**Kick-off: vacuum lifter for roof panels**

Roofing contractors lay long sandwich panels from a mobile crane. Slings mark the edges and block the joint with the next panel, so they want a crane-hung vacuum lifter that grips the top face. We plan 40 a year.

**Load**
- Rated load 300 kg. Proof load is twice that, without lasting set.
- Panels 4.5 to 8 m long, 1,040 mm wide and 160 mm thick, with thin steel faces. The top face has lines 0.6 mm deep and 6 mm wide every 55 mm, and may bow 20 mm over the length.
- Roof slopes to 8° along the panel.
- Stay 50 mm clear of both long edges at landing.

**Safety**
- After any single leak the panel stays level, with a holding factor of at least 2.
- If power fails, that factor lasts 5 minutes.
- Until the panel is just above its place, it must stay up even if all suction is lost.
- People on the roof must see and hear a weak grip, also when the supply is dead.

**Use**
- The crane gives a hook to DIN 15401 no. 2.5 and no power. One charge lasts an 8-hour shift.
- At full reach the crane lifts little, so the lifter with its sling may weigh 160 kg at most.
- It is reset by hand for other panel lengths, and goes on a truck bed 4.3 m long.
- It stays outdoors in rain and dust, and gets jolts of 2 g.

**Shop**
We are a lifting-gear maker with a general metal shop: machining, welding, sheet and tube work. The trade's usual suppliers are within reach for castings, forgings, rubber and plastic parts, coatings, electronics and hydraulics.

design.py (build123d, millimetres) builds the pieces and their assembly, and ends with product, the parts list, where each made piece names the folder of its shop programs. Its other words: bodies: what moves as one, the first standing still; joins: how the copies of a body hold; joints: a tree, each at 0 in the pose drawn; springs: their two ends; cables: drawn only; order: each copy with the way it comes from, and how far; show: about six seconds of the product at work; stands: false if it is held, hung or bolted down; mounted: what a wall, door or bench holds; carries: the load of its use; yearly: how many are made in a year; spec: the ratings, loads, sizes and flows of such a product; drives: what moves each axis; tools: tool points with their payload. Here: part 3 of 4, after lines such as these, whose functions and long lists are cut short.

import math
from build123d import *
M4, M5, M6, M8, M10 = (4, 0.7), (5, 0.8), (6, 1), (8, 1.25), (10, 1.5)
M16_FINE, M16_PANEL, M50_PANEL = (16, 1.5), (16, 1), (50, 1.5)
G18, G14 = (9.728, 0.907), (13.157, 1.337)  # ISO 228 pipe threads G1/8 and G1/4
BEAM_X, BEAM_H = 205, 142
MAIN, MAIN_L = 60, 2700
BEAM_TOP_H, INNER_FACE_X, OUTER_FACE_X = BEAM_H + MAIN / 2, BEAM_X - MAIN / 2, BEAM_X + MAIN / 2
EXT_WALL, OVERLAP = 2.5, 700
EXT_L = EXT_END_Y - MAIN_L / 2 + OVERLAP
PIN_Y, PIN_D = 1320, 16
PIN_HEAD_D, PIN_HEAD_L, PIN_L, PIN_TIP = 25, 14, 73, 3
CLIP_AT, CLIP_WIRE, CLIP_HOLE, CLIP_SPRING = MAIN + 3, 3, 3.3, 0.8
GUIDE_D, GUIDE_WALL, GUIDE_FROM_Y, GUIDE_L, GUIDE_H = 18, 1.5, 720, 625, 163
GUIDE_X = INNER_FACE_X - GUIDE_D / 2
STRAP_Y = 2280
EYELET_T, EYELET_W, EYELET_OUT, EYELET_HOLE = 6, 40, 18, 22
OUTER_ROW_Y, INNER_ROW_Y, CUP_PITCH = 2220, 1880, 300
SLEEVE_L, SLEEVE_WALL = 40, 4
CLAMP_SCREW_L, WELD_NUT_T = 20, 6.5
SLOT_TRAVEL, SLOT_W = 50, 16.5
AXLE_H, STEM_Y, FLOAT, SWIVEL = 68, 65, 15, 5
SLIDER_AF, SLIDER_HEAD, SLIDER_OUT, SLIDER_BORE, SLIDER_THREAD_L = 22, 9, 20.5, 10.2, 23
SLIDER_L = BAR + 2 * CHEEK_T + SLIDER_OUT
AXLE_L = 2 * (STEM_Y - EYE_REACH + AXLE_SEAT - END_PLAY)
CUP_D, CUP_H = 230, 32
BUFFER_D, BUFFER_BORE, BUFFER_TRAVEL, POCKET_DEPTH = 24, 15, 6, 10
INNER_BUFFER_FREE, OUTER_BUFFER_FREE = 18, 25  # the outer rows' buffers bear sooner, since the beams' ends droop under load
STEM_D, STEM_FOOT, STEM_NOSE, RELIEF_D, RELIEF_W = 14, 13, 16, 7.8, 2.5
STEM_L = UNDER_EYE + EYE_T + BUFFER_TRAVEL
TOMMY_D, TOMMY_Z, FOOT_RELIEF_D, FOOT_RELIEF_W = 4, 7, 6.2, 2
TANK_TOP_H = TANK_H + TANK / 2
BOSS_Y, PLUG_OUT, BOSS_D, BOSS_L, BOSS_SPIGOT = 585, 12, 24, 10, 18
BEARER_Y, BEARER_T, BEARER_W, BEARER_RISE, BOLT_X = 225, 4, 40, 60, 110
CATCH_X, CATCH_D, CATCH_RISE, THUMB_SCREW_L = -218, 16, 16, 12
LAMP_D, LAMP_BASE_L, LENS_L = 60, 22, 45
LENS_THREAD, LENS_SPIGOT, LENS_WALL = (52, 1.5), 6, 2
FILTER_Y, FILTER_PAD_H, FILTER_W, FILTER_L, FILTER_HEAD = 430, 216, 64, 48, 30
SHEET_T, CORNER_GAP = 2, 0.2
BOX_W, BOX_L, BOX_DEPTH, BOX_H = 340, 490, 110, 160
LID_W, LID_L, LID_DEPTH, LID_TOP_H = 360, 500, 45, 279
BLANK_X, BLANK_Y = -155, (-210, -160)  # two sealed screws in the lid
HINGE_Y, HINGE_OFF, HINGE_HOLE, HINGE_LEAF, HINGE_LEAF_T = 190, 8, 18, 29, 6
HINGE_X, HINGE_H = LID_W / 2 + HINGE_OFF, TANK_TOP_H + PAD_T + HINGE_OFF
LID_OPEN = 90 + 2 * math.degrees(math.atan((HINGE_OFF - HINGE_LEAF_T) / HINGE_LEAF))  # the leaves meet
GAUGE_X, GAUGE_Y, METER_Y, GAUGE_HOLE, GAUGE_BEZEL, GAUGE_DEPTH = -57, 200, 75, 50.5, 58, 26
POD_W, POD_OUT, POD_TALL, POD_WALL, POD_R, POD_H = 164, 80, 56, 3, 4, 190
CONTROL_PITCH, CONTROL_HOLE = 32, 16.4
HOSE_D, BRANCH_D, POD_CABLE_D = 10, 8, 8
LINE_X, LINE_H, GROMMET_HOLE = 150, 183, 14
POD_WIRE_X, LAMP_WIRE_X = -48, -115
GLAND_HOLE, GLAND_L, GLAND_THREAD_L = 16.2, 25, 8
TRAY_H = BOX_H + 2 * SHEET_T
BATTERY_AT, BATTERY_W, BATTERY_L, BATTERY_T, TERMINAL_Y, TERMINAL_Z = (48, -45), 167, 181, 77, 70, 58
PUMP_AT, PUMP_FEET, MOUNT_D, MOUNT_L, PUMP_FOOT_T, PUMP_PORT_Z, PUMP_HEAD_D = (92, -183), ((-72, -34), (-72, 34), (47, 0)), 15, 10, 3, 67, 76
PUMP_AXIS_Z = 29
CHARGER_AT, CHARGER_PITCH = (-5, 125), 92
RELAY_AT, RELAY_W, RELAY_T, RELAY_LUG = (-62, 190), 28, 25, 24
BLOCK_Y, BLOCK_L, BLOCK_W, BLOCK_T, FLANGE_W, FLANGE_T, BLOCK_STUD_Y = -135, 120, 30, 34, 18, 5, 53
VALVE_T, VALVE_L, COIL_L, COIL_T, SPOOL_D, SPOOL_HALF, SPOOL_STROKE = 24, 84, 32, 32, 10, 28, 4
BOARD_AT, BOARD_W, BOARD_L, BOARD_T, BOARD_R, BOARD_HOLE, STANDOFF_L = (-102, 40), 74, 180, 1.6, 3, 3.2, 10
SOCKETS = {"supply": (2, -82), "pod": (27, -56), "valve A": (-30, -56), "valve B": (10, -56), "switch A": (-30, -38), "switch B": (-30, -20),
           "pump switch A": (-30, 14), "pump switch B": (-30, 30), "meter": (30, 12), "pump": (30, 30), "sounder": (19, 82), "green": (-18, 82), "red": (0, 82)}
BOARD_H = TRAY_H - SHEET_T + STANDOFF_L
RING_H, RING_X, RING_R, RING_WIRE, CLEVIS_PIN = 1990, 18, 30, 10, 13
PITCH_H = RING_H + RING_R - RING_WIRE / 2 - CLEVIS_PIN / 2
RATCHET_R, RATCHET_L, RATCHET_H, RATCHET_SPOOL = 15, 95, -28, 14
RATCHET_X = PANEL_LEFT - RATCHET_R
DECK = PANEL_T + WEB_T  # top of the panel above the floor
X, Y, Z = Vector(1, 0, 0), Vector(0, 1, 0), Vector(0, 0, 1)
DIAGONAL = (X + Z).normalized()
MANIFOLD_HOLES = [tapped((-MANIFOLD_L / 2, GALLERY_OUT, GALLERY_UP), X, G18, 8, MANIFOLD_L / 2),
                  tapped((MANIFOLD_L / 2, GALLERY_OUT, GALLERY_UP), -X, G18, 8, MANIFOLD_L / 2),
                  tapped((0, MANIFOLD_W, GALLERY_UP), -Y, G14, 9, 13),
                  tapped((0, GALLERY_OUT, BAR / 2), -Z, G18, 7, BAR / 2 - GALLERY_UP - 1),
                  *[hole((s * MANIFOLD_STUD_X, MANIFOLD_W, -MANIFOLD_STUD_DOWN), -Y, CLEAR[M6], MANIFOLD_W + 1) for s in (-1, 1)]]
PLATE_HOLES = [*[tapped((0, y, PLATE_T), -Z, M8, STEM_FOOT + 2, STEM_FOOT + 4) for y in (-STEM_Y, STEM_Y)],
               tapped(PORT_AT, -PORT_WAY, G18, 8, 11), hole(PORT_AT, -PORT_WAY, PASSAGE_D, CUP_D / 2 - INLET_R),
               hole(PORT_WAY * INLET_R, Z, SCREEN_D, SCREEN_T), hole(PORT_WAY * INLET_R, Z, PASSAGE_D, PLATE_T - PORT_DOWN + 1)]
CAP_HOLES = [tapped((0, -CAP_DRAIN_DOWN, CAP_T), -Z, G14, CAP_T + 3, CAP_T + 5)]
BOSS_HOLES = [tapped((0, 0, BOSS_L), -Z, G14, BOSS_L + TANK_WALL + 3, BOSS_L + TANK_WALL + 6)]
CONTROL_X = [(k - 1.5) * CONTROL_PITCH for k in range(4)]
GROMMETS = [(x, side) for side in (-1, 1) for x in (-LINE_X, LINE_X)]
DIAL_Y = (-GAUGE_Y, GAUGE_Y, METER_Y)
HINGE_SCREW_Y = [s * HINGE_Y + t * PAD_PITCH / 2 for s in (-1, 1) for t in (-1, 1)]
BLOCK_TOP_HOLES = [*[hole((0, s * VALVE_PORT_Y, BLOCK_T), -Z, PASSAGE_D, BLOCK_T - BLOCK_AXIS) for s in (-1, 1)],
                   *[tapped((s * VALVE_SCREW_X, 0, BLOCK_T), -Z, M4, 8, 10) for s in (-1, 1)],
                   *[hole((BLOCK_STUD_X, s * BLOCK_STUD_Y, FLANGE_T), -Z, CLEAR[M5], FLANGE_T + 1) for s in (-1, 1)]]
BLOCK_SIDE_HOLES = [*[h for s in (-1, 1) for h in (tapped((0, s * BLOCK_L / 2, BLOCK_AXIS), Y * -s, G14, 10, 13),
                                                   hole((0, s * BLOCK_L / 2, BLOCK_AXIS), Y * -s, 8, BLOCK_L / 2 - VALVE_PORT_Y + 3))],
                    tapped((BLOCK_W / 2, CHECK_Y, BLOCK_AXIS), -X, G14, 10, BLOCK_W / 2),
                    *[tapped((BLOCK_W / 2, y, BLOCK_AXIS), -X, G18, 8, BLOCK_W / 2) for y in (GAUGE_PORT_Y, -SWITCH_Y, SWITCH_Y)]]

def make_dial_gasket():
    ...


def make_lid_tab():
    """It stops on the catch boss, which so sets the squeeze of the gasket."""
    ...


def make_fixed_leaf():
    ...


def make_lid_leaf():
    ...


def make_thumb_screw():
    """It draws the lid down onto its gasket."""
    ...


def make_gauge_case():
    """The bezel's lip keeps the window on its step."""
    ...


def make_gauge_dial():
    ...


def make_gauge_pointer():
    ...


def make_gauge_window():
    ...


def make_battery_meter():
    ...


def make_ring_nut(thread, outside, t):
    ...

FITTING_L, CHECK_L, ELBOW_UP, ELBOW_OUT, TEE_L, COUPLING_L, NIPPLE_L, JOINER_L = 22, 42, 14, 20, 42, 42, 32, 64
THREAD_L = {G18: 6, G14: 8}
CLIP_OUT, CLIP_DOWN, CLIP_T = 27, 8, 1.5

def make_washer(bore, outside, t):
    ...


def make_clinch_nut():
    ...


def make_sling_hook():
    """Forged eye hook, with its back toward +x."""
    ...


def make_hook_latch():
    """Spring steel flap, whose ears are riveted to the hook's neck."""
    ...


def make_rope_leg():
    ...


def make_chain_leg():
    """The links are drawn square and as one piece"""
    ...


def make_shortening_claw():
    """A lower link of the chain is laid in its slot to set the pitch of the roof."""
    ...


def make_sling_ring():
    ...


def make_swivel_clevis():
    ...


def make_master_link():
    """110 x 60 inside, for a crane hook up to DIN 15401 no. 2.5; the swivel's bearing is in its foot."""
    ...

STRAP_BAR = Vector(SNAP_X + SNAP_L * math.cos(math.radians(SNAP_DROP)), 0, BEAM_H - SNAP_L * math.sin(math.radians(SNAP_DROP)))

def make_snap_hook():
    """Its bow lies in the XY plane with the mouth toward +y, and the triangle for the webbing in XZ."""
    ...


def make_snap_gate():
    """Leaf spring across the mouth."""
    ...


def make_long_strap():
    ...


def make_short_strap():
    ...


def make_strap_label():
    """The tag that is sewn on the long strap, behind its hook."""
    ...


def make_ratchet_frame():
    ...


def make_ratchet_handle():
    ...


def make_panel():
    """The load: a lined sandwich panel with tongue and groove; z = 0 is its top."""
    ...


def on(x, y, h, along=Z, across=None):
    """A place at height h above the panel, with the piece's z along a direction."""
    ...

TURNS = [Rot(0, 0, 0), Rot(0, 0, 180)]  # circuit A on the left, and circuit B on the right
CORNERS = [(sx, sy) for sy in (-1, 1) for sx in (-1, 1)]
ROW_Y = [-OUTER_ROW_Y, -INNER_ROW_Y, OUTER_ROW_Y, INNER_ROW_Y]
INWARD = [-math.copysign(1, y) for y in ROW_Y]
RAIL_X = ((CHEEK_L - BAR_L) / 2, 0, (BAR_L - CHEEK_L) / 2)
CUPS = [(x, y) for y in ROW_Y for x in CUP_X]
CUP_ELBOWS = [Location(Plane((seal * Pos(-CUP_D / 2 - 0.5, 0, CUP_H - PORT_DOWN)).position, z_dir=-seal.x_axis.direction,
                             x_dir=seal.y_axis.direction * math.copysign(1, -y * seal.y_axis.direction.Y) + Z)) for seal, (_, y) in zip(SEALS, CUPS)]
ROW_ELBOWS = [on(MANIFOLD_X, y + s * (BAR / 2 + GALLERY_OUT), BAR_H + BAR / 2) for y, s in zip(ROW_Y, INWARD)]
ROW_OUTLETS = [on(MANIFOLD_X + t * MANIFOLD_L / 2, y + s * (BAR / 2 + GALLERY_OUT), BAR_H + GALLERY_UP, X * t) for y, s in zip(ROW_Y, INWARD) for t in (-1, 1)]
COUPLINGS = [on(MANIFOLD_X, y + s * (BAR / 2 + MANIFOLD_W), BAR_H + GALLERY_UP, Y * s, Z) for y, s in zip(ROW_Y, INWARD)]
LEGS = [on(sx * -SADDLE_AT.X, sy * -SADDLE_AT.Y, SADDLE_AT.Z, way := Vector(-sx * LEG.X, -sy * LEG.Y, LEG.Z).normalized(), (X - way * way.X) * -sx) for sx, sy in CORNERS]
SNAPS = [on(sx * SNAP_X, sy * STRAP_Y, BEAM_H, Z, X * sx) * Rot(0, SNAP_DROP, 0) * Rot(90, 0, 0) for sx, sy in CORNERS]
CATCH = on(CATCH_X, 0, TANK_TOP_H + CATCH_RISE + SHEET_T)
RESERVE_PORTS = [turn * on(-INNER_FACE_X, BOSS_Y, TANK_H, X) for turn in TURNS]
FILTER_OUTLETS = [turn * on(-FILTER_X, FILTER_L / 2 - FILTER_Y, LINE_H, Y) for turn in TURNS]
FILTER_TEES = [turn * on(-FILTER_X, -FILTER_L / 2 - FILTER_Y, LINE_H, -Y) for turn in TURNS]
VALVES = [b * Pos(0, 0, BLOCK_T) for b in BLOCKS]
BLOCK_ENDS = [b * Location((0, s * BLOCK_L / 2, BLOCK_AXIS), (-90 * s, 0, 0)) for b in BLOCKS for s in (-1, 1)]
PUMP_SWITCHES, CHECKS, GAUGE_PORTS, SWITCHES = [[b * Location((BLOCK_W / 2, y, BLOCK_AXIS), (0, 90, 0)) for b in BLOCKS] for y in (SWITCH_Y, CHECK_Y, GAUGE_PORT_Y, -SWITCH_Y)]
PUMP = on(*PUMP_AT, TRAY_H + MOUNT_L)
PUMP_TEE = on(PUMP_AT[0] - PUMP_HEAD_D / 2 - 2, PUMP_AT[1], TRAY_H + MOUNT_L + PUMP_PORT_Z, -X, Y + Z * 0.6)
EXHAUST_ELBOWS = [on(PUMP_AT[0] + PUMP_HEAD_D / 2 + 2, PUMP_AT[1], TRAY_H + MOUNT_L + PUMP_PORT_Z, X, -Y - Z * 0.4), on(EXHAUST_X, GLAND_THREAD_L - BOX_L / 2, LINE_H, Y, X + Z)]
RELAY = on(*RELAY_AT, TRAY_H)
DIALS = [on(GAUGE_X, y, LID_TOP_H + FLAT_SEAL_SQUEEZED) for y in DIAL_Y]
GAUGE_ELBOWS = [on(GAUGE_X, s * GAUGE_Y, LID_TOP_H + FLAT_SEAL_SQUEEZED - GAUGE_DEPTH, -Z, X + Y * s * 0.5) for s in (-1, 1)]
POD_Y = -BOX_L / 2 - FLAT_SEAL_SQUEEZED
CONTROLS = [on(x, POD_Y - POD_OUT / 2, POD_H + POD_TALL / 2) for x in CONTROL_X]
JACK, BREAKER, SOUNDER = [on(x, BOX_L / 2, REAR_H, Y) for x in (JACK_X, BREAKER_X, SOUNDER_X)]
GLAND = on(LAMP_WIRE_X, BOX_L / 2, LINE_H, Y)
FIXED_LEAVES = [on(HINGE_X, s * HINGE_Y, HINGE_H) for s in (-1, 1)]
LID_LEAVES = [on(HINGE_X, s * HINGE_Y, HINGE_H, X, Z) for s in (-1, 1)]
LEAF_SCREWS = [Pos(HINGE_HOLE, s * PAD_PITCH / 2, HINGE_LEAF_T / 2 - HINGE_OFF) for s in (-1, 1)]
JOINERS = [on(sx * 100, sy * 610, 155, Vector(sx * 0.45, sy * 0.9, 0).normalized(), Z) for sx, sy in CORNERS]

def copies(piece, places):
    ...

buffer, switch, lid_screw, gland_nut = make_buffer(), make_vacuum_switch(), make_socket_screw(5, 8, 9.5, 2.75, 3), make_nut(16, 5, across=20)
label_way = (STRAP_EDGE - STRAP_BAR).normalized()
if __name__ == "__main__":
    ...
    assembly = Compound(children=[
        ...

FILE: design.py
        on(-LID_W / 2, 0, TANK_TOP_H + CATCH_RISE) * make_lid_tab(),  # Lid tab-1
        CATCH * make_thumb_screw(),  # Thumb screw-1
        *copies(make_fixed_leaf(), FIXED_LEAVES),  # Fixed leaf
        *copies(make_lid_leaf(), LID_LEAVES),  # Lid leaf
        *copies(lid_screw, [leaf * screw for leaf in LID_LEAVES for screw in LEAF_SCREWS] + [on(BLANK_X, y, LID_TOP_H + 1) for y in BLANK_Y]),  # Lid screw
        *copies(make_washer(5.3, 10, 1), [on(BLANK_X, y, LID_TOP_H) for y in BLANK_Y]),  # Sealing washer
        *copies(make_clinch_nut(), [on(LID_W / 2 - SHEET_T, y, HINGE_H + HINGE_HOLE, -X) for y in HINGE_SCREW_Y] + [on(BLANK_X, y, LID_TOP_H - SHEET_T, -Z) for y in BLANK_Y]),  # Lid nut
        *copies(make_dial_gasket(), [on(GAUGE_X, y, LID_TOP_H) for y in DIAL_Y]),  # Dial gasket
        *copies(make_gauge_case(), DIALS[:2]),  # Gauge case
        *copies(make_gauge_dial(), DIALS[:2]),  # Gauge dial
        *copies(make_gauge_pointer(), [d * Rot(0, 0, 180) for d in DIALS[:2]]),  # Gauge pointer
        *copies(make_gauge_window(), DIALS[:2]),  # Gauge window
        DIALS[2] * make_battery_meter(),  # Battery meter-1
        *copies(make_ring_nut(M50_PANEL, 58, 6), [on(GAUGE_X, y, LID_TOP_H - SHEET_T - 6) for y in DIAL_Y]),  # Dial nut
        *copies(make_sling_hook(), LEGS),  # Sling hook
        *copies(make_hook_latch(), LEGS),  # Hook latch
        *copies(make_rope_leg(), LEGS[:2]),  # Rope leg
        *copies(make_chain_leg(), LEGS[2:]),  # Chain leg
        *copies(make_shortening_claw(), LEGS[2:]),  # Shortening claw
        *copies(make_sling_ring(), [on(s * RING_X, 0, RING_H, X) for s in (-1, 1)]),  # Sling ring
        on(0, 0, PITCH_H) * make_swivel_clevis(),  # Swivel clevis-1
        on(0, 0, PITCH_H) * make_master_link(),  # Master link-1
        *copies(make_snap_hook(), SNAPS),  # Snap hook
        *copies(make_snap_gate(), SNAPS),  # Snap gate
        *copies(make_long_strap(), [on(0, s * STRAP_Y, 0) for s in (-1, 1)]),  # Long strap
        *copies(make_strap_label(), [on(STRAP_BAR.X, s * STRAP_Y, STRAP_BAR.Z, label_way.cross(Y), label_way) for s in (-1, 1)]),  # Strap label
        *copies(make_short_strap(), [on(0, s * STRAP_Y, 0) for s in (-1, 1)]),  # Short strap
        *copies(make_ratchet_frame(), [on(RATCHET_X, s * STRAP_Y, RATCHET_H) for s in (-1, 1)]),  # Ratchet frame
        *copies(make_ratchet_handle(), [on(RATCHET_X, s * STRAP_Y, RATCHET_H) for s in (-1, 1)]),  # Ratchet handle
        on(0, 0, 0) * make_panel(),  # Panel-1
    ])


# ================================================================ the product
def c(piece, *numbers):
    """Names of copies; a number may be a range."""
    return [f"{piece}-{n}" for item in numbers or (1,) for n in (item if isinstance(item, range) else (item,))]


def upto(n):
    return range(1, n + 1)


def nth(k, n):
    """The k-th set of n copies."""
    return range((k - 1) * n + 1, k * n + 1)


def each(pieces, *numbers):
    return [name for piece in pieces for name in c(piece, *numbers)]


def at(x, y, h):
    return [x, y, DECK + h]


def thread(size, start, end, male=False):
    return {"male": male, "d": size[0], "pitch": size[1], "from": list(start), "to": list(end)}


def male(size, z0, z1):
    return thread(size, (0, 0, z0), (0, 0, z1), True)


def female(size, z0, z1):
    return thread(size, (0, 0, z0), (0, 0, z1))


def threads_of(holes):
    return [thread(h["thread"], h["at"], h["at"] + h["along"] * h["thread_depth"]) for h in holes if h["thread"]]


def made(material, finish, *threads):
    return {"material": material, "finish": finish, **({"threads": list(threads)} if threads else {})}


def bought(name, material=None, finish=None, grams=None, *threads, **words):
    given = {"bought": name, "material": material, "finish": finish, "grams": grams, "threads": list(threads), **words}
    return {key: value for key, value in given.items() if value}


S235, S355, ALU_SHEET, ALU_BAR = "mild steel S235", "structural steel S355", "aluminium 5052-H32", "aluminium 6061-T6"
ZINC, BOX_GREY, NICKEL, BLACK = "zinc steel", "#b4b7bf paint", "chrome", "black plastic"
MADE = {
    "Main beam": made(S355, ZINC), "Sling lug": made(S355, ZINC), "Fork": made(S235, ZINC), "Hose guide": made(S235, ZINC),
    "Extension beam": made(S355, ZINC), "Strap eye": made(S355, ZINC), "Beam pin": made("alloy steel 42CrMo4", "#c2a85a zinc steel"),
    "Sleeve": made(S355, ZINC), "Crossbar": made(S355, ZINC), "Rail cheek": made(S355, ZINC), "Manifold": made(ALU_BAR, "aluminium", *threads_of(MANIFOLD_HOLES)),
    "Slide bush": made("alloy steel 42CrMo4", ZINC, male(M16_FINE, SLIDER_L, SLIDER_L - SLIDER_THREAD_L)),
    "Rail spacer": made(ALU_BAR, "aluminium"), "Axle": made("alloy steel 42CrMo4", ZINC),
    "Stem eye": made(S355, ZINC), "Guide bush": made("acetal (POM)", BLACK),
    "Cup stem": made("stainless steel 303", "stainless steel", male(M8, -STEM_FOOT, -FOOT_RELIEF_W), male(M10, STEM_L + STEM_NOSE, STEM_L + RELIEF_W)),
    "Cup spring": made("spring steel", "blackened steel"), "Cup plate": made(ALU_BAR, "aluminium", *threads_of(PLATE_HOLES)),
    "Cup seal": made("rubber EPDM", "#8d918a rubber"),
    "Reserve tube": made(S235, ZINC), "Reserve cap": made(S235, ZINC, *threads_of(CAP_HOLES)),
    "Port boss": made(S235, ZINC, *threads_of(BOSS_HOLES)), "Cross tube": made(S235, ZINC),
    "Bearer": made(S235, ZINC), "Screw pad": made(S235, ZINC), "Bail plate": made(S235, ZINC), "Lamp plate": made(S235, ZINC), "Catch boss": made(S235, ZINC),
    "Box": made(ALU_SHEET, BOX_GREY), "Lid": made(ALU_SHEET, BOX_GREY), "Lid tab": made(ALU_SHEET, BOX_GREY), "Lid gasket": made("foam", "black rubber"),
    "Mounting plate": made(ALU_SHEET, "aluminium"), "Battery clamp": made(ALU_SHEET, "aluminium"), "Battery pad": made("foam", "black rubber"),
    "Valve block": made(ALU_BAR, "aluminium", *threads_of(BLOCK_TOP_HOLES + BLOCK_SIDE_HOLES)), "Relay board": made("FR4", "green plastic"),
    "Pod": made("PA12", "#d2d4d6 plastic"), "Pod bumper": made("rubber EPDM", "black rubber"),
    "Pod gasket": made("rubber EPDM", "black rubber"), "Dial gasket": made("rubber EPDM", "black rubber"),
}
FILTER, HINGE = "vacuum filter and water trap G1/4 with clear bowl and drain screw", "torque hinge 50 mm, 3 N m"
VALVE, PUMP_UNIT = "3/2 direct-acting impulse solenoid valve 12 V 18 W, 5.5 mm bore", "brushed motor 12 V 5.5 A with diaphragm vacuum pump, 32 L/min, -85 kPa"
GAUGE, LAMP = "vacuum gauge 50 mm, 0 to -1 bar, G1/8, IP65", "LED beacon 8 to 20 V 1.2 W, steady green or flashing red"
STRAP, SWIVEL_UNIT = "polyester safety strap 35 mm with sewn loops, 1000 daN", "master link with swivel and two rings, grade 8, 2 t"
CHARGING = "sealed DC socket 5.5 x 2.1 with cap, 24 V 5 A, IP67"
HOOK = "eye sling hook with latch, 6 mm, grade 8, 1.12 t"
SNAP, RATCHET = "snap hook with triangle for 35 mm webbing, 1000 daN", "ratchet buckle for 35 mm webbing, 1000 daN"
FOOT_18, FOOT_14 = male(G18, 0, -THREAD_L[G18]), male(G14, 0, -THREAD_L[G14])
CONTROL_THREAD, DIAL_THREAD = male(M16_PANEL, -1, -14), male(M50_PANEL, -1, -14)
LENS_SEAT = LENS_THREAD, LAMP_BASE_L, LAMP_BASE_L + LENS_SPIGOT
PUMP_INLET, PUMP_OUTLET = [Vector(s * (PUMP_HEAD_D / 2 + 2), 0, PUMP_PORT_Z) for s in (-1, 1)]
BOUGHT = {
    "Fork nut": bought("weld nut DIN 929 M10", S235, ZINC, None, female(M10, 0, 8)),
    "Sleeve nut": bought("weld nut DIN 929 M8", S235, ZINC, None, female(M8, 0, WELD_NUT_T)),
    "Weld stud": bought("weld stud ISO 13918 M5x35", S235, ZINC, None, male(M5, 3, 35)),
    "Clamp screw": bought("ISO4017 M8x20"), "Box bolt": bought("ISO4017 M8x25"), "Box washer": bought("ISO7089 M8"), "Box nut": bought("ISO7040 M8"),
    **{name: bought("flange lock nut DIN 6926 M5", S235, ZINC, None, female(M5, 0, 5)) for name in ("Manifold nut", "Plate nut")},
    "Lock nut": bought("ISO4035 M8"), "Rail nut": bought("ISO10511 M16x1.5"), "Stem nut": bought("ISO7040 M10"),
    "Inner buffer": bought(f"cellular polyurethane spring {BUFFER_D} x {BUFFER_BORE} x {INNER_BUFFER_FREE}, 28 N/mm", "foam", "black rubber", 2),
    "Outer buffer": bought(f"cellular polyurethane spring {BUFFER_D} x {BUFFER_BORE} x {OUTER_BUFFER_FREE}, 20 N/mm", "foam", "black rubber", 3),
    "Stem washer": bought("large washer ISO 7093 M10", "stainless steel 304", "stainless steel"),
    "Pad screw": bought("ISO7380 M5x10"), "Lid screw": bought("ISO7380 M5x8"), "Lid nut": bought("CLINCH M5"), "Pod screw": bought("ISO7380 M4x10"),
    "Sealing washer": bought("NYLON M5"), "Edge bush": bought("push-in edge bush for 15 mm bore", "HDPE", BLACK),
    "Pod insert": bought("INSERT M4x8"), "Valve screw": bought("ISO4762 M4x30"), "Board screw": bought("ISO4762 M3x6"), "Standoff": bought("STANDOFF M3x10"),
    "Block stud": bought("STUD M5x16"), "Plate stud": bought("STUD M5x12"), "Mount stud": bought("STUD M5x8"), "Valve O-ring": bought("ORING 8x2"),
    "End plug": bought("ribbed tube plug 50 x 50", "HDPE", BLACK),
    "Pin clip": bought("R-clip DIN 11024 3 mm", "spring steel", "blackened steel", flexible=True),
    "Star knob": bought("star knob 50 mm with steel stud M10x80", "PA6-GF30", BLACK, 85, male(M10, -40, -80)),

    "Thumb screw": bought("knurled thumb screw DIN 464 M6x12", "stainless steel 303", "stainless steel", None, male(M6, 0, -THUMB_SCREW_L)),
    "Test plug": bought("hexagon plug DIN 910 G1/4 with seal", "brass C360", "brass", None, FOOT_14),
    "Drain plug": bought("socket plug DIN 908 G1/4 with seal", "stainless steel 304", "blackened steel", None, FOOT_14),
    "Inlet screen": bought("inlet screen 16 x 3, nylon rim and stainless mesh", "PA6", BLACK),
    "Branch fitting": bought("push-in fitting R1/8 with sealant on its taper thread, for 8 mm hose", "brass C360", NICKEL, 14, FOOT_18),
    "Main fitting": bought("push-in fitting G1/4 for 10 mm hose", "brass C360", NICKEL, 24, FOOT_14),
    "Elbow": bought("swivel push-in elbow R1/8 with sealant on its thread, for 8 mm hose", "brass C360", NICKEL, 20, FOOT_18),
    "Tee": bought("swivel push-in run tee G1/4 for 10 mm hose", "brass C360", NICKEL, 45, FOOT_14),
    "Row coupling": bought("quick coupling R1/4 with sealant on its taper thread, and nipple for 10 mm hose", "brass C360", NICKEL, 90, FOOT_14),
    "Line coupling": bought("in-line quick coupling for 10 mm hose", "brass C360", NICKEL, 60),
    "Red ring": bought("coding ring 15 mm, red", "PA6", "#d0182c plastic"), "Blue ring": bought("coding ring 15 mm, blue", "PA6", "#1452c8 plastic"),
    "Check valve": bought("check valve G1/4 for 10 mm hose, opens at 20 mbar, with 0.7 mm throttle", "brass C360", "brass", 50, FOOT_14),
    "Hose clip": bought("lined steel P-clip 11 mm, M8", "steel DC01", ZINC), "Grommet": bought("grommet 10 x 14 x 2", "rubber EPDM", "black rubber"),
    "Pod grommet": bought("grommet 8 x 14 x 2", "rubber EPDM", "black rubber"),
    "Exhaust silencer": bought("bulkhead silencer M16x1.5, G1/8 inside", "HDPE", "white plastic", None, male(M16_FINE, 0, -GLAND_THREAD_L), female(G18, -GLAND_THREAD_L, 0)),
    "Cable gland": bought("cable gland M16x1.5 for two cables of 4 mm", "PA6", BLACK, None, male(M16_FINE, 0, -GLAND_THREAD_L)),
    "Gland nut": bought("lock nut M16x1.5 for a cable gland", "PA6", BLACK, None, female(M16_FINE, 0, 5)),
    "Filter head": bought(FILTER, "PA6-GF30", "#6f7280 plastic", 110, *[thread(G14, (0, s * FILTER_L / 2, 0), (0, s * (FILTER_L / 2 - 10), 0)) for s in (-1, 1)]),
    "Filter bowl": bought(FILTER, "PC", "clear"), "Filter element": bought(FILTER, "HDPE", "white plastic"), "Filter drain": bought(FILTER, "PA6", "white plastic"),
    "Lamp base": bought(LAMP, "PC", BLACK, 60, male(M6, 0, -7), male(*LENS_SEAT)),
    "Green lens": bought(LAMP, "PC", "#0f7a36 plastic", None, female(*LENS_SEAT)), "Red lens": bought(LAMP, "PC", "#c81e28 plastic", None, female(*LENS_SEAT)),
    "Battery": bought("sealed lead-acid battery 12 V 18 Ah", "ABS", "dark grey plastic", 5500),
    "Charger": bought("lead-acid charger module, 24 V DC in, 13.8 V 2 A out", "ABS", BLACK, 140),
    "Pump body": bought(PUMP_UNIT, "aluminium A380", "black paint", 600, thread(G14, PUMP_INLET, PUMP_INLET + X * 10), thread(G18, PUMP_OUTLET, PUMP_OUTLET - X * 10)),
    "Pump motor": bought(PUMP_UNIT, "steel DC01", ZINC, 600), "Pump rotor": bought(PUMP_UNIT, "steel C45", "steel", 380),
    "Rubber mount": bought("rubber buffer 15 x 10, M5 male and female", "rubber NR", "black rubber", 8, female(M5, 0, 7), male(M5, MOUNT_L, MOUNT_L + 11)),
    "Valve body": bought(VALVE, ALU_BAR, "dark grey paint", 450), "Valve spool": bought(VALVE, "stainless steel 303", "stainless steel"),
    "Vacuum switch": bought("vacuum switch G1/8, 24 V 2 A, gold contact that is shut only while the vacuum is deeper than -0.6 bar", "brass C360", "brass", 70, FOOT_18),
    "Pump switch": bought("vacuum switch G1/8, 24 V 2 A, shuts at -0.65 bar and opens at -0.72", "brass C360", "brass", 70, FOOT_18),
    "Pump relay": bought("sealed vehicle relay ISO 7588 with lug, 12 V 40 A, coil 1.8 W", "PA6", BLACK, 35),
    "Charging socket": bought(CHARGING, "brass C360", NICKEL, None, male((8, 1), 0, -8)), "Socket cap": bought(CHARGING, "rubber EPDM", "black rubber"),
    "Socket nut": bought("knurled panel nut M8x1", "brass C360", NICKEL, None, female((8, 1), 0, 3)),
    "Breaker": bought("thermal circuit breaker 32 V 15 A with sealing boot", "PA6 V0", BLACK, 20, male((10, 1), 1, 10)),
    "Breaker nut": bought("knurled panel nut M10x1", "brass C360", NICKEL, None, female((10, 1), 0, 3)),
    "Sounder": bought("panel sounder 6 to 15 V 30 mA, 95 dB, IP67", "ABS", BLACK, 25, male((30, 1.5), -1, -14)),
    "Sounder nut": bought("knurled panel nut M30x1.5", "PA6", BLACK, None, female((30, 1.5), 0, 5)),
    "Test button": bought("push button 16 mm, 24 V 2 A, IP67, white", "PA6", "white plastic", 12, CONTROL_THREAD),
    "Release button": bought("push button 16 mm, 24 V 5 A, IP67, red", "PA6", "#e0787c plastic", 12, CONTROL_THREAD),
    "Mode switch": bought("spring-centred toggle switch (on)-off-(on) with boot, 24 V 10 A, IP67", "PA6", BLACK, 20, CONTROL_THREAD),
    "Main switch": bought("rotary main switch 24 V 10 A, IP65", "PA6", BLACK, 25, CONTROL_THREAD),
    "Control nut": bought("knurled panel nut M16x1", "PA6", BLACK, None, female(M16_PANEL, 0, 4)),
    "Fixed leaf": bought(HINGE, "zinc", "black paint", 60), "Lid leaf": bought(HINGE, "zinc", "black paint", 45),
    "Gauge case": bought(GAUGE, "stainless steel 304", "stainless steel", 110, DIAL_THREAD, female(G18, -GAUGE_DEPTH, 9 - GAUGE_DEPTH)),
    "Gauge dial": bought(GAUGE, ALU_SHEET, "#5d6f72 paint"), "Gauge pointer": bought(GAUGE, ALU_SHEET, "#d0182c paint"), "Gauge window": bought(GAUGE, "PC", "clear"),
    "Battery meter": bought("battery charge meter 12 V 20 mA, 50 mm, IP65", "ABS", BLACK, 50, DIAL_THREAD),
    "Dial nut": bought("knurled panel nut M50x1.5", "PA6", BLACK, None, female(M50_PANEL, 0, 6)),
    "Sling hook": bought(HOOK, "alloy steel 42CrMo4", "#d01c1c paint"), "Hook latch": bought(HOOK, "spring steel", ZINC, flexible=True),
    "Rope leg": bought("wire rope leg 7 mm with two thimbles, 0.5 t", "steel C45", ZINC, 480),
    "Chain leg": bought("round steel chain 6 x 18 with connecting link, grade 8, 1.12 t", "alloy steel 42CrMo4", "black paint"),
    "Shortening claw": bought("shortening claw for 6 mm chain, grade 8", "alloy steel 42CrMo4", "#d01c1c paint"),
    "Sling ring": bought(SWIVEL_UNIT, "alloy steel 42CrMo4", "#d01c1c paint"), "Swivel clevis": bought(SWIVEL_UNIT, "alloy steel 42CrMo4", "#d01c1c paint"),
    "Master link": bought(SWIVEL_UNIT, "alloy steel 42CrMo4", "#d01c1c paint"),
    "Snap hook": bought(SNAP, "steel C45", "#d9c08a paint"), "Snap gate": bought(SNAP, "spring steel", "#d9c08a paint", flexible=True),
    "Long strap": bought(STRAP, "fabric", "#f26a12 fabric", 130), "Short strap": bought(STRAP, "fabric", "#f59a23 fabric", 20),
    "Strap label": bought(STRAP, "fabric", "white fabric", 1),
    "Ratchet frame": bought(RATCHET, "steel DC01", "brass"), "Ratchet handle": bought(RATCHET, "steel DC01", "#c8401a paint"),
    "Panel": bought("sandwich roof panel 8000 x 1000 x 160", "foam", "#eeeef0 paint", 125000, prop=True),
}

END_NAMES, CIRCUITS = ("near end", "far end"), ("A", "B")
SLIDER_PARTS, SWIVEL_PARTS = ("Slide bush", "Rail spacer", "Rail nut"), ("Stem eye", "Guide bush")
GAUGE_PARTS, STRAP_PARTS = ("Gauge case", "Gauge dial", "Gauge pointer", "Gauge window"), ("Long strap", "Strap label", "Short strap", "Ratchet frame", "Ratchet handle")
BUFFERS = [name for end in (1, 2) for name in each(("Outer buffer", "Inner buffer"), nth(end, 6))]  # in the order of the stems
LID_COPIES = [*each(("Lid", "Lid gasket", "Lid tab", "Battery meter")), *each(("Lid leaf", "Sealing washer", *GAUGE_PARTS), 1, 2), *each(("Lid screw", "Lid nut"), upto(6)),
              *each(("Dial nut", "Dial gasket"), upto(3)), *c("Elbow", 17, 18)]
BODIES = {  # the two extension beams of an end move as one, since its crossbars are clamped to both
    "master link": c("Master link"), "clevis": c("Swivel clevis"), "lid": LID_COPIES, "catch": c("Thumb screw"), "pump rotor": c("Pump rotor"),
    **{name: each(("Extension beam", "Strap eye", "End plug"), nth(k, 2)) for k, name in enumerate(END_NAMES, 1)},
    **{f"strap {k}": each(("Snap hook", "Snap gate"), nth(k, 2)) + each(STRAP_PARTS, k) for k in (1, 2)},
    **{f"pin {k}": c("Beam pin", k) for k in upto(4)}, **{f"clip {k}": c("Pin clip", k) for k in upto(4)},
    **{f"spool {name}": c("Valve spool", k) for k, name in enumerate(CIRCUITS, 1)},
    **{f"row {k}": each(("Crossbar", "Manifold", "Row coupling"), k) + each(("Sleeve", "Sleeve nut", "Clamp screw", "Lock nut", "Weld stud", "Manifold nut", "Branch fitting"), nth(k, 2))
       + c("Rail cheek", nth(k, 6)) + c("Elbow", 12 + k) + c("Red ring" if k % 2 else "Blue ring", (k + 1) // 2) for k in upto(4)},
    **{f"slider {k}": each(SLIDER_PARTS, k) for k in upto(12)},
    **{f"rocker {k}": c("Axle", k) + each(SWIVEL_PARTS, nth(k, 2)) + BUFFERS[2 * k - 2:2 * k] for k in upto(12)},
    **{f"cup {k}": each(("Cup plate", "Cup seal", "Inlet screen", "Elbow"), k) + each(("Cup stem", "Cup spring", "Stem washer", "Stem nut"), nth(k, 2)) for k in upto(12)},
}


def joins(kind, first, second):
    """Pairs each copy of the first list with the copy of the second that it falls to."""
    return [[a, second[i * len(second) // len(first)], kind] for i, a in enumerate(first)]


CLINCHED = c("Block stud", upto(4)) + c("Plate stud", upto(5)) + c("Mount stud", upto(3)) + c("Standoff", upto(6))
SIDES = (1, 2, 1, 2)  # which beam or reserve each corner belongs to
JOINS = [  # welds are MAG fillets; the studs are arc-welded, and the lid's tab TIG-welded
    *[j for piece in ("Sling lug", "Fork", "Hose guide") for j in joins("weld", c(piece, upto(4)), c("Main beam", *SIDES))],
    *joins("weld", c("Fork nut", upto(4)), c("Fork", upto(4))), *joins("press", c("Edge bush", upto(8)), c("Hose guide", upto(4), upto(4))),
    *joins("weld", c("Strap eye", upto(4)), c("Extension beam", upto(4))), *joins("press", c("End plug", upto(4)), c("Extension beam", upto(4))),
    *[j for piece, n in (("Sleeve", 8), ("Rail cheek", 24), ("Weld stud", 8)) for j in joins("weld", c(piece, upto(n)), c("Crossbar", upto(4)))],
    *joins("weld", c("Sleeve nut", upto(8)), c("Sleeve", upto(8))),
    *joins("press", c("Red ring", 1, 2) + c("Blue ring", 1, 2), c("Row coupling", 1, 3, 2, 4)),
    *joins("press", c("Guide bush", upto(24)), c("Stem eye", upto(24))), *joins("snap", c("Cup seal", upto(12)), c("Cup plate", upto(12))),
    *joins("press", c("Inlet screen", upto(12)), c("Cup plate", upto(12))), *joins("press", BUFFERS, c("Stem eye", upto(24))),
    *[j for piece in ("Reserve cap", "Port boss", "Cross tube") for j in joins("weld", c(piece, upto(4)), c("Reserve tube", *SIDES))],
    *joins("weld", c("Bearer", 1, 1, 2, 2), c("Reserve tube", *SIDES)), *joins("weld", c("Screw pad", upto(4)), c("Reserve tube", 2, 2, 1, 2)),
    *joins("weld", c("Bail plate", 1, 2) + c("Lamp plate") + c("Catch boss"), c("Reserve tube", 1, 2, 1, 1)),
    *joins("snap", c("Grommet", upto(len(GROMMETS))) + c("Pod grommet"), c("Box")),
    *joins("press", CLINCHED, c("Mounting plate")),
    ["Battery pad-1", "Battery clamp-1", "glue"],
    *joins("glue", c("Gauge dial", 1, 2), c("Gauge case", 1, 2)),  # a gauge comes with its dial fixed to its movement
    ["Pod bumper-1", "Pod-1", "glue"], *joins("press", c("Pod insert", upto(4)), c("Pod")),  # the knurled inserts are melted in
    ["Lid gasket-1", "Lid-1", "glue"], ["Lid tab-1", "Lid-1", "weld"], *joins("press", c("Lid nut", upto(6)), c("Lid")),
    *joins("sew", c("Strap label", 1, 2), c("Long strap", 1, 2)),
    *joins("linked", c("Sling hook", upto(4)), c("Sling lug", upto(4))),
    *joins("linked", c("Rope leg", 1, 2) + c("Chain leg", 1, 2), c("Sling hook", upto(4))), *joins("linked", c("Chain leg", 1, 2), c("Shortening claw", 1, 2)),
    *joins("linked", each(("Rope leg", "Shortening claw"), 1, 2), c("Sling ring", *SIDES)),
    # nothing is knotted: the webbing's loops are sewn round the bars, and its tail is wound on the ratchet's spool
    *joins("tie", each(("Short strap", "Long strap"), 1, 2), c("Snap hook", 1, 3, 2, 4)), *joins("tie", each(("Short strap", "Long strap"), 1, 2), c("Ratchet frame", *SIDES)),
]


def joint(name, kind, parent, child, where, axis, span=None, **words):
    return {"name": name, "type": kind, "on": parent, "moves": child, "at": where, "axis": list(axis), **({"range": span} if span else {}), **words}


PIN_OUT, CLIP_PULL, UNSCREWED = PIN_L + 5, 48, 360 * THUMB_SCREW_L / M6[1]
LANDED, ROCKING_ROOM = 6, 10  # how far the frame's weight sinks the springs, and how far a cup's rim dips at full swivel
RETRACT = INNER_ROW_Y - SLEEVE_L / 2 - MAIN_L / 2
ROW_ROOM = OUTER_ROW_Y - INNER_ROW_Y - CUP_D
JOINTS = [
    joint("slew", "hinge", "master link", "clevis", at(0, 0, PITCH_H + 56), Z),
    # the roof's pitch is set by shortening both chains, by 365 mm for 10 degrees, and the other slope is reached by slewing round;
    joint("pitch", "hinge", "clevis", "frame", at(0, 0, PITCH_H), X, [-10, 10], slack=True),
    joint("lid", "hinge", "frame", "lid", at(HINGE_X, 0, HINGE_H), Y, [0, LID_OPEN], after={"catch": UNSCREWED}, holds_by=["Fixed leaf-1", "Lid leaf-1"]),
    joint("catch", "screw", "frame", "catch", list(CATCH.position), Z, [0, UNSCREWED], pitch=M6[1], comes_out=True),
    joint("pump", "hinge", "frame", "pump rotor", list((PUMP * Pos(-60, 0, PUMP_AXIS_Z)).position), X),
    *[joint(f"valve {name}", "slide", "frame", f"spool {name}", list(v.position + Z * VALVE_T / 2), Y * s, [0, SPOOL_STROKE]) for name, v, s in zip(CIRCUITS, VALVES, (-1, 1))],
    *[j for k, (sx, sy) in enumerate(CORNERS, 1) for j in (
        joint(f"pin {k}", "slide", "frame", f"pin {k}", at(sx * BEAM_X, sy * PIN_Y, BEAM_H), X * sx, [0, PIN_OUT], comes_out=True, after={f"clip {k}": CLIP_PULL}),
        joint(f"clip {k}", "slide", f"pin {k}", f"clip {k}", at(sx * (OUTER_FACE_X - CLIP_AT), sy * PIN_Y, BEAM_H), -Z, [0, CLIP_PULL], loose=True))],
    *[joint(name, "slide", "frame", name, at(0, s * MAIN_L / 2, BEAM_H), Y * s, [-RETRACT, OVERLAP], comes_out=True,
            after={f"{pin} {n}": out for pin, out in (("clip", CLIP_PULL), ("pin", PIN_OUT)) for n in nth(k, 2)})
      for k, (name, s) in enumerate(zip(END_NAMES, (-1, 1)), 1)],
    # each hook swings in its eye by itself, and the webbing is limp
    *[joint(f"strap {k}", "hinge", name, f"strap {k}", at(0, s * STRAP_Y, BEAM_H), X, slack=True) for k, (name, s) in enumerate(zip(END_NAMES, (-1, 1)), 1)],
    # both clamp screws of a row, and a cup's rail nut, are slackened to move it; they are drawn tight
    *[joint(f"row {k}", "slide", END_NAMES[y > 0], f"row {k}", at(0, y, BEAM_H), Y * s, [OUTER_ROW_Y + (SLEEVE_L + EYELET_W) / 2 - STRAP_Y, ROW_ROOM] if k % 2 else [-ROW_ROOM, RETRACT],
            holds_by=c("Clamp screw", 2 * k) + c("Extension beam", 2 + 2 * (y > 0))) for k, (y, s) in enumerate(zip(ROW_Y, INWARD), 1)],
]
for k, (x, y) in enumerate(CUPS, 1):
    side = (k - 1) % 3 - 1
    room = {f"place {k - side}": -side * SLOT_TRAVEL} if side else {f"place {k + s}": s * (RAIL_X[2] + SLOT_TRAVEL - CUP_PITCH) for s in (-1, 1)}
    JOINTS += [
        joint(f"place {k}", "slide", f"row {(k + 2) // 3}", f"slider {k}", at(x, y, AXLE_H), X, [RAIL_X[side + 1] - x + s * SLOT_TRAVEL for s in (-1, 1)],
              holds_by=c("Rail nut", k) + c("Rail cheek", 2 * k), after=room),
        joint(f"swivel {k}", "hinge", f"slider {k}", f"rocker {k}", at(x, y, AXLE_H), Y, [-SWIVEL, SWIVEL], after={f"float {k}": ROCKING_ROOM}, holds_by="load"),
        joint(f"float {k}", "slide", f"rocker {k}", f"cup {k}", at(x, y, AXLE_H), Z, [-BUFFER_TRAVEL, FLOAT]),
    ]


def put(names, way=Z, travel=60, **words):
    return {"put": names, "from": list(way), "travel": travel, **words}


def group(name, *steps):
    return {"group": name, "steps": list(steps)}


def swung(axis, angle):
    return {"at": list(axis.position), "axis": list(axis.direction), "angle": angle}


def first(names):
    return {"put": names}


def main_beam_group(k):
    out, mine = X * (2 * k - 3), (k, k + 2)
    return group(f"main beam {k}", first(c("Main beam", k)), put(c("Sling lug", *mine)), put(c("Fork", *mine), -Z, 160),
                 put(c("Fork nut", *mine), out), put(c("Hose guide", *mine), -out),
                 put(c("Edge bush", k, k + 6), Y, 15), put(c("Edge bush", k + 2, k + 4), -Y, 15))


def cup_group(k):
    return group(f"cup {k}", first(c("Cup plate", k)), put(c("Cup stem", nth(k, 2))),
                 put(c("Elbow", k), CUP_ELBOWS[k - 1].z_axis.direction, 30), put(c("Inlet screen", k), -Z, 30),
                 put(c("Cup seal", k), -Z, 30), put(c("Cup spring", nth(k, 2)), Z, 70))


def row_group(k):
    inward, pair, cups = Y * INWARD[k - 1], nth(k, 2), nth(k, 3)
    eyes = [step for n in nth(k, 6) for step in (group(f"eye {n}", first(c("Stem eye", n)), put(c("Guide bush", n), -Z, 30)), put([f"@eye {n}"], Y * (-1) ** n, 30))]
    return group(f"row {k}", first(c("Crossbar", k)), put(c("Rail cheek", *nth(k, 6)[0::2]), -Y, 20), put(c("Rail cheek", *nth(k, 6)[1::2]), Y, 20),
                 put(c("Sleeve", pair)), put(c("Sleeve nut", pair), DIAGONAL, 20), put(c("Weld stud", pair), inward, 20),
                 put(c("Manifold", k), inward), put(c("Manifold nut", pair), inward, 20), put(c("Branch fitting", pair[0]), -X, 20), put(c("Branch fitting", pair[1]), X, 20),
                 put(c("Elbow", 12 + k), Z, 20), put(c("Row coupling", k), inward, 20), put(c("Red ring" if k % 2 else "Blue ring", (k + 1) // 2), inward, 20),
                 put(c("Rail spacer", cups), -Z, 40), put(c("Slide bush", cups), -Y, 70), put(c("Rail nut", cups), Y, 30), put(c("Axle", cups), -Y, AXLE_L), *eyes,
                 *[step for n in cups for step in (cup_group(n), put([f"@cup {n}"], -Z, 70))],
                 put(BUFFERS[6 * k - 6:6 * k], Z, 35), put(c("Stem washer", nth(k, 6)), Z, 25), put(c("Stem nut", nth(k, 6)), Z, 25))


def end_group(k):
    out, pair = Y * (2 * k - 3), nth(k, 2)
    beams = [step for n in pair for step in (
        group(f"extension {n}", first(c("Extension beam", n)), put(c("Strap eye", n), X * (-1) ** n, 30), put(c("End plug", n), out, 30)), put([f"@extension {n}"], out, EXT_L))]
    return group(END_NAMES[k - 1], row_group(pair[0]), first([f"@row {pair[0]}"]), *beams, row_group(pair[1]), put([f"@row {pair[1]}"], -out, EXT_L),
                 put(c("Lock nut", nth(k, 4)), DIAGONAL, 20), put(c("Clamp screw", nth(k, 4)), DIAGONAL, 30))


def reserve_group(k):
    inward, mine = X * (3 - 2 * k), (k, k + 2)
    extras = [put(c("Lamp plate"), inward), put(c("Catch boss"))] if k == 1 else [put(c("Screw pad", 1, 2))]
    return group(f"reserve {k}", first(c("Reserve tube", k)), put(c("Reserve cap", k), -Y), put(c("Reserve cap", k + 2), Y), put(c("Port boss", k) + c("Screw pad", k + 2), inward),
                 put(c("Port boss", k + 2) + c("Cross tube", *mine)), put(c("Bail plate", k), -inward), *extras)


def valve_group(k):
    inward, ahead, pair = X * (3 - 2 * k), Y * (3 - 2 * k), nth(k, 2)
    return group(f"valve {k}", first(c("Valve block", k)), put(c("Valve O-ring", pair), Z, 10), put(each(("Valve body", "Valve spool"), k), Z, 20), put(c("Valve screw", pair), Z, 40),
                 put(c("Main fitting", 3 + 2 * k), -ahead, 20), put(c("Main fitting", 4 + 2 * k), ahead, 20),
                 put(c("Check valve", k) + c("Branch fitting", 8 + k) + c("Vacuum switch", k), inward, 20), put(c("Pump switch", k), inward, 20))


def filter_group(k):
    ahead = Y * (3 - 2 * k)
    return group(f"filter {k}", first(each(("Filter head", "Filter bowl", "Filter element", "Filter drain"), k)),
                 put(c("Main fitting", 2 + k), ahead, 20), put(c("Tee", k), -ahead, 20))


BASE_UNIT = group(
    "base unit", reserve_group(1), first(["@reserve 1"]), put(c("Bearer", 1, 2), X), reserve_group(2), put(["@reserve 2"], X), put(c("Test plug", 1, 2), Z, 20),
    put(c("Drain plug", 1, 2), -Y, 20), put(c("Drain plug", 3, 4), Y, 20),
    group("box", first(c("Box")), *[put(c("Grommet", n), Y * side, 15) for n, (_, side) in enumerate(GROMMETS, 1)], put(c("Pod grommet"), -Y, 15), put(c("Pod gasket"), -Y, 15),
          group("pod", first(c("Pod")), put(c("Pod insert", upto(4)), Y, 15), put(c("Pod bumper"), -Y, 10),
                put(each(("Test button", "Mode switch", "Release button", "Main switch")), Z, 40), put(c("Control nut", upto(4)), path=[[0, 0, -33], [0, 60, 0]])),
          put(["@pod"], -Y, 30), put(c("Pod screw", upto(4)), Y, 20)),
    put(["@box"], Z, 100),
    group("plate", first(c("Mounting plate")), put(CLINCHED, -Z, 20)),
    put(["@plate"], Z, 130), put(c("Box washer", upto(4)), Z, 15), put(c("Box bolt", upto(4)), Z, 120), put(c("Hose clip", upto(4)), -Z, 30), put(c("Box nut", upto(4)), -Z, 30),
    put(c("Exhaust silencer"), -Y, 15), put(c("Gland nut", 2), Y, 15), put(c("Elbow", 20), Y, 15),
    put(each(("Charging socket", "Socket cap", "Sounder", "Cable gland")), Y, 40), put(each(("Socket nut", "Sounder nut", "Gland nut", "Breaker")), -Y, 40), put(c("Breaker nut"), Y, 25),
    valve_group(1), put(["@valve 1"], Z, 120), valve_group(2), put(["@valve 2"], Z, 120), put(c("Plate nut", upto(4)), Z, 15),
    put(each(("Relay board", "Charger", "Pump relay")) + c("Rubber mount", upto(3)), Z, 120), put(c("Board screw", upto(6)) + c("Plate nut", 9), Z, 20),
    group("pump", first(each(("Pump body", "Pump motor", "Pump rotor"))), put(c("Tee", 3), -X, 20)),
    put(["@pump"], Z, 120), put(c("Plate nut", 10, 11, 12), Z, 15), put(c("Elbow", 19), X, 10), put(c("Battery"), Z, 120),
    group("battery clamp", first(c("Battery clamp")), put(c("Battery pad"), -Z, 90)), put(["@battery clamp"], Z, 120), put(c("Plate nut", range(5, 9)), Z, 120),
    filter_group(1), put(["@filter 1"], X), put(c("Pad screw", 1, 2), X, 20), filter_group(2), put(["@filter 2"], -X), put(c("Pad screw", 3, 4), -X, 20),
    put(c("Lamp base", 1) + c("Green lens"), X, 20), put(c("Lamp base", 2) + c("Red lens") + c("Main fitting", 1), X, 20), put(c("Main fitting", 2), -X, 20),
    group("lid", first(c("Lid")), put(c("Lid tab"), -X, 20), put(c("Lid nut", upto(4)), -X, 15), put(c("Lid nut", 5, 6), -Z, 15), put(c("Lid gasket"), -Z),
          put(c("Dial gasket", upto(3)) + c("Sealing washer", 1, 2), Z, 10), put(c("Lid screw", 5, 6), Z, 15),
          *[put(each(GAUGE_PARTS, k), Z, 40) for k in (1, 2)], put(c("Battery meter"), Z, 40), put(c("Dial nut", upto(3)), -Z), put(c("Elbow", 17, 18), -Z, 30),
          *[put(each(("Fixed leaf", "Lid leaf"), k), X, 20) for k in (1, 2)], put(c("Lid screw", upto(4)), X, 20)),
    put(["@lid"], Z, 80), put(c("Pad screw", range(5, 9)), Z, 20), put(c("Thumb screw"), Z, 20))

ORDER = [
    main_beam_group(1), first(["@main beam 1"]), BASE_UNIT, put(["@base unit"], Z, 150), main_beam_group(2), put(["@main beam 2"], -Z, 150),
    put(c("Star knob", 1, 3), X, 90), put(c("Star knob", 2, 4), -X, 90),
    end_group(1), put(["@near end"], -Y, OVERLAP + 50), end_group(2), put(["@far end"], Y, OVERLAP + 50),
    put(c("Beam pin", 1, 3), -X, 90), put(c("Beam pin", 2, 4), X, 90), put(c("Pin clip", upto(4)), -Z, CLIP_PULL), put(c("Line coupling", upto(4)), Z, 40),
    *[put(each(("Sling hook", "Hook latch"), k), leg.x_axis.direction * -1, 60, turn=swung(leg.y_axis, -115)) for k, leg in enumerate(LEGS, 1)],
    first(each(("Master link", "Swivel clevis")) + c("Sling ring", 1, 2)) | {"from": list(Z), "travel": 50},
    # the sling is bought made up, with its ferrules pressed and its connecting links shut
    *[{"put": [name], "in_place": "threaded"} for name in each(("Shortening claw", "Rope leg", "Chain leg"), 1, 2)],
    put(c("Panel"), -Z, 100),
    *[put(each(("Snap hook", "Snap gate"), k), X * sx, turn=swung(snap.z_axis, 135)) for k, (snap, (sx, _)) in enumerate(zip(SNAPS, CORNERS), 1)],
    *[put(each(("Ratchet frame", "Ratchet handle"), k), -X) for k in (1, 2)],
    *[{"put": [name], "in_place": "threaded"} for name in each(("Short strap", "Long strap"), 1, 2)], put(c("Strap label", 1, 2), Z, 10),
]


def copies_in(steps):
    return [name for step in steps for name in (copies_in(step["steps"]) if "group" in step else step["put"]) if not name.startswith("@")]


MOVING = {name for names in BODIES.values() for name in names}
BODIES["frame"] = [name for name in copies_in(ORDER) if name not in MOVING]


# ================================================================ hoses and wires
def mouth(place, depth=FITTING_L, body="frame", side=0):
    """Where a hose or wire leaves a piece along its z; a negative depth lies under the piece."""
    return body, (place * Pos(side, 0, depth)).position, place.z_axis.direction * math.copysign(1, depth)


def branch(place, up=ELBOW_UP, out=ELBOW_OUT, body="frame"):
    """The side outlet of an elbow or tee."""
    return body, (place * Pos(out, 0, up)).position, place.x_axis.direction


def via(x, y, h, along=None, body="frame"):
    return body, Vector(at(x, y, h)), along


def through_wall(x, way, side):
    """Straight through a grommet in the near (-1) or far (1) wall, running along y that way."""
    return [via(x, side * (BOX_L - SHEET_T) / 2 + way * s * 6, LINE_H, Y * way) for s in (-1, 1)]


def through_gland(dx):
    return [mouth(GLAND * Pos(dx, 0, z), 1) for z in (-GLAND_THREAD_L - 4, GLAND_L + 2)]


def socket(name, dx=0):
    return via(BOARD_AT[0] + SOCKETS[name][0] + dx, BOARD_AT[1] + SOCKETS[name][1], BOARD_H + BOARD_T + 7, Z)


def turned(turn, *stations):
    return [(body, (turn * Pos(point)).position, along and (turn * Pos(along)).position) for body, point, along in stations]


def cable(d, finish, *stations):
    """The directions of both ends point out of their terminals; between them the cable runs smoothly from station to station."""
    points, through = [station[1] for station in stations], []
    for k, (body, point, along) in enumerate(stations):
        if k == len(points) - 1:
            along = -along
        elif along is None:
            along = (points[k + 1] - point).normalized() + (point - points[k - 1]).normalized()
        through.append([body, [round(v, 2) for v in point], [round(v, 3) for v in along.normalized()]])
    return {"d": d, "finish": finish, "through": through}


PU, RED, GREY = "#dcdcec plastic", "#c0281e plastic", "dark grey plastic"
CLIP_X, CLIP_H = -BOLT_X - CLIP_OUT, BOX_H - BEARER_T - CLIP_DOWN


def unit_hoses(k):
    """From the reserve through valve and filter to the line couplings at both ends of one side."""
    turn, near, far = TURNS[k], JOINERS[3 * k], JOINERS[2 - k]
    return [
        cable(HOSE_D, PU, mouth(BLOCK_ENDS[2 * k + 1]), *turned(turn, *through_wall(-LINE_X, 1, 1), via(-115, 360, 168), via(-68, 480, 178), via(-82, 572, 198)),
              mouth(RESERVE_PORTS[k], BOSS_L + FITTING_L)),
        cable(HOSE_D, PU, mouth(BLOCK_ENDS[2 * k]), *turned(turn, *through_wall(-LINE_X, -1, -1)), mouth(FILTER_OUTLETS[k])),
        cable(HOSE_D, PU, branch(FILTER_TEES[k], TEE_L / 2, FITTING_L), *turned(turn, via(-72, -518, 168)), mouth(near, -JOINER_L / 2)),
        cable(HOSE_D, PU, mouth(FILTER_TEES[k], TEE_L),
              *turned(turn, via(-130, -536, 143, -Z), via(-106, -490, 103, Y + X * 0.4), via(-94, -420, 106, Y), via(CLIP_X, -BEARER_Y - 12, CLIP_H, Y),
                      via(CLIP_X, BEARER_Y + 12, CLIP_H, Y), via(-92, 470, 140)),
              mouth(far, -JOINER_L / 2))]


def row_hose(k):
    """From a line coupling through the guide on a main beam to one row: the left side feeds the outer rows."""
    s, sx, end = INWARD[k], 1 if k % 2 else -1, END_NAMES[k // 2]
    loop = [(150, 1560, 130), (80, 1730, 120), (5, 1722, 114), (-66, 1640, 106), (-124, 1675, 102)]  # slack for an inner row's travel
    bow = [[(-125, 1540, 150), (-66, 1760, 150), (-72, 1880, 146), (-112, 2010, 114)], loop,
           [(-110, 1450, 128), (-5, 1560, 136), (28, 1740, 152), (0, 1885, 152), (-100, 2005, 118)], loop][k]
    return cable(HOSE_D, PU, mouth(JOINERS[k], JOINER_L / 2), *[via(sx * GUIDE_X, -s * y, GUIDE_H, Y * -s) for y in (GUIDE_FROM_Y - 6, GUIDE_FROM_Y + GUIDE_L + 6)],
                 *[via(x, -s * y, h, body=end) for x, y, h in bow], mouth(COUPLINGS[k], COUPLING_L + NIPPLE_L, f"row {k + 1}"))


def cup_hoses(k):
    row = f"row {k + 1}"
    starts = [mouth(ROW_OUTLETS[2 * k], body=row), mouth(ROW_OUTLETS[2 * k + 1], body=row), branch(ROW_ELBOWS[k], body=row)]
    bows = [[(-236, 72, 102), (-212, 142, 90), (-166, 104, 70)], [(-46, 62, 98), (-78, 118, 84), (-124, 80, 70)], [(-20, 62, 124), (90, 150, 88), (160, 104, 72)]]
    return [cable(BRANCH_D, PU, start, *[via(x, ROW_Y[k] + INWARD[k] * y, h, body=row) for x, y, h in bow], branch(CUP_ELBOWS[3 * k + n], body=f"cup {3 * k + n + 1}"))
            for n, (start, bow) in enumerate(zip(starts, bows))]


def under_control(k, side=0):
    return mouth(CONTROLS[k], -30, side=side)


def coil(k, s):
    return mouth(VALVES[k] * Pos(0, s * (VALVE_L + COIL_L) / 2, 0), COIL_T + 2)


def relay_blade(x, y):
    return mouth(RELAY * Pos(x * (RELAY_W / 2 - 6), y * (RELAY_W / 2 - 6), 0), RELAY_T + 8)


def motor_lead(side):
    return mouth(PUMP * Location((-112, side, PUMP_AXIS_Z), (0, -90, 0)), 0.1)


MINUS, PLUS = [via(BATTERY_AT[0] - BATTERY_W / 2 - 5, BATTERY_AT[1] + s * TERMINAL_Y, TRAY_H + TERMINAL_Z, -X) for s in (-1, 1)]
BREAKER_IN, BREAKER_OUT = [mouth(BREAKER, -SHEET_T - 36, side=side) for side in (7, -7)]
CHARGER_IN, CHARGER_PLUS, CHARGER_MINUS = [via(CHARGER_AT[0] + x, CHARGER_AT[1] + y, TRAY_H + 30, Z) for x, y in ((-15, 28), (5, 28), (-15, -28))]

# One rail: 12 V from the 18 Ah battery through the 15 A breaker. On 2.5 mm2 wire it feeds the pump (5.5 A, 22 A as it starts) through the
# 40 A pump relay; on 1.5 mm2 the board's socket "supply", whose 7.5 A fuse and the main switch (socket "pod") feed all the rest:
#   pump relay's coil, 0.15 A: socket "pump"; either reserve's pump switch calls it (-0.65 to -0.72 bar), sockets "pump switch"
#   vacuum switches of the cups, 0.04 A: sockets "switch", in series; only while both are shut (-0.6 bar) does K1 light the green lamp
#   valves A and B, 1.5 A a coil: sockets "valve"; the mode switch pulses suction, or release while the red button is pressed too
#   green and red lamp, 0.1 A each, and sounder, 0.03 A: sockets of those names       battery meter, 0.02 A: socket "meter"
# Suction latches K2, and only a release that has vented the cups resets it. While it is latched, low vacuum or an open lead starts the sounder and the red lamp,
# and a 9 V cell drives both through K3 if the supply fails; the test button tries that cell. A battery that sags under 11.7 V latches the
# red lamp, through a diode that keeps this from the sounder, and the sounder too while no load is held. The main switch stops the pump; valves and check valves then keep the vacuum.
# Each control's terminals are drawn as two blades, and each lead as one cable with all its cores
# Charging: 24 V 1.5 A from the socket in the far wall to the charger, 13.8 V 2 A from there through the breaker.
CABLES = [
    *unit_hoses(0), *unit_hoses(1), *[row_hose(k) for k in range(4)], *[hose for k in range(4) for hose in cup_hoses(k)],
    cable(HOSE_D, PU, mouth(PUMP_TEE, TEE_L), via(-30, -172, 236), via(-56, -134, 198), mouth(CHECKS[0], CHECK_L)),
    cable(HOSE_D, PU, branch(PUMP_TEE, TEE_L / 2, FITTING_L), via(31, -110, 262, Y), via(31, 20, 262, Y), via(38, 90, 228), mouth(CHECKS[1], CHECK_L)),
    cable(BRANCH_D, PU, branch(EXHAUST_ELBOWS[0]), via(112, -233, 222, -X), via(-30, -233, 222, -X), branch(EXHAUST_ELBOWS[1])),
    cable(BRANCH_D, PU, branch(GAUGE_ELBOWS[0], body="lid"), via(25, -223, 256, body="lid"), via(100, -222, 265, body="lid"), via(136, -190, 266), via(98, -156, 266),
          via(31, -186, 266), via(-30, -160, 260), via(-66, -152, 226), mouth(GAUGE_PORTS[0])),
    cable(BRANCH_D, PU, branch(GAUGE_ELBOWS[1], body="lid"), via(30, 226, 254, body="lid"), via(102, 228, 262, body="lid"), via(134, 192, 262), via(92, 160, 258),
          via(50, 151, 216), mouth(GAUGE_PORTS[1])),
    cable(3.5, RED, PLUS, via(-54, 45, 222), via(-20, 100, 215), via(22, 175, 205), BREAKER_IN),
    cable(3.5, RED, BREAKER_OUT, via(-6, 190, 210), via(-36, 190, 219), relay_blade(1, 0)),
    cable(3.5, RED, relay_blade(-1, 0), via(-72, 168, 213), via(-54, 120, 192), via(-50, 40, 188), via(-46, -120, 180), via(-43, -178, 194), motor_lead(-14)),
    cable(3.5, BLACK, MINUS, via(-56, -128, 222), via(-48, -160, 208), motor_lead(14)),
    cable(3, RED, BREAKER_OUT, via(-12, 178, 200), via(-42, 128, 202), via(-96, 56, 203), via(-102, -24, 203), socket("supply", -2)),
    cable(3, BLACK, MINUS, via(-70, -100, 222), via(-90, -60, 210), socket("supply", 2)),
    cable(4, GREY, socket("pump"), via(-72, 96, 218), via(-58, 160, 228), relay_blade(0, -1)),
    cable(4, GREY, mouth(JACK, -13), via(-20, 180, 224), CHARGER_IN),
    cable(3, RED, CHARGER_PLUS, via(5, 178, 210), BREAKER_OUT),
    cable(3, BLACK, CHARGER_MINUS, via(-40, 70, 212), via(-48, -60, 212), via(-58, -102, 228), MINUS),
    cable(POD_CABLE_D, GREY, socket("pod"), via(-72, -46, 214, -Y), via(-66, -92, 188), via(-60, -140, 172), via(-52, -200, 178), *through_wall(POD_WIRE_X, -1, -1),
          via(CONTROL_X[0], POD_Y - POD_OUT / 2 + 3, POD_H + POD_TALL / 2 - 29, Y)),
    *[cable(4, GREY, under_control(k, 4), via(CONTROL_X[k] + CONTROL_PITCH / 2, POD_Y - POD_OUT / 2, 175), under_control(k + 1, -4)) for k in range(3)],
    cable(4, GREY, mouth(SWITCHES[0], 42), via(-76, -172, 198), via(-96, -168, 216), via(-120, -124, 218), via(-122, -24, 210), socket("switch A")),
    cable(4, GREY, mouth(PUMP_SWITCHES[0], 42), via(-80, -96, 198, Z), via(-104, -84, 226), via(-114, -20, 226), via(-126, 36, 212), socket("pump switch A")),
    cable(4, GREY, mouth(SWITCHES[1], 42), via(50, 168, 200), via(-20, 140, 226), via(-112, 42, 222), socket("switch B")),
    cable(4, GREY, mouth(PUMP_SWITCHES[1], 42), via(62, 84, 188), via(10, 62, 206), via(-50, 74, 224), via(-114, 74, 214), socket("pump switch B")),
    *[cable(3.5, GREY, coil(0, s), via(-148 + 9 * s, BLOCK_Y + s * 56 + 24, 256 - 7 * s), via(-137 + 4 * s, -30, 232), socket("valve A", 2 * s)) for s in (-1, 1)],
    *[cable(3.5, GREY, coil(1, s), via(120, -BLOCK_Y - s * 50, 250), via(-10, 124 - 6 * s, 242), via(-88 + 3 * s, 84, 240), via(-92 + 2 * s, 8, 220), socket("valve B", 2 * s)) for s in (-1, 1)],
    cable(4, GREY, mouth(SOUNDER, -22), via(36, 186, 222), via(-62, 140, 214), socket("sounder")),
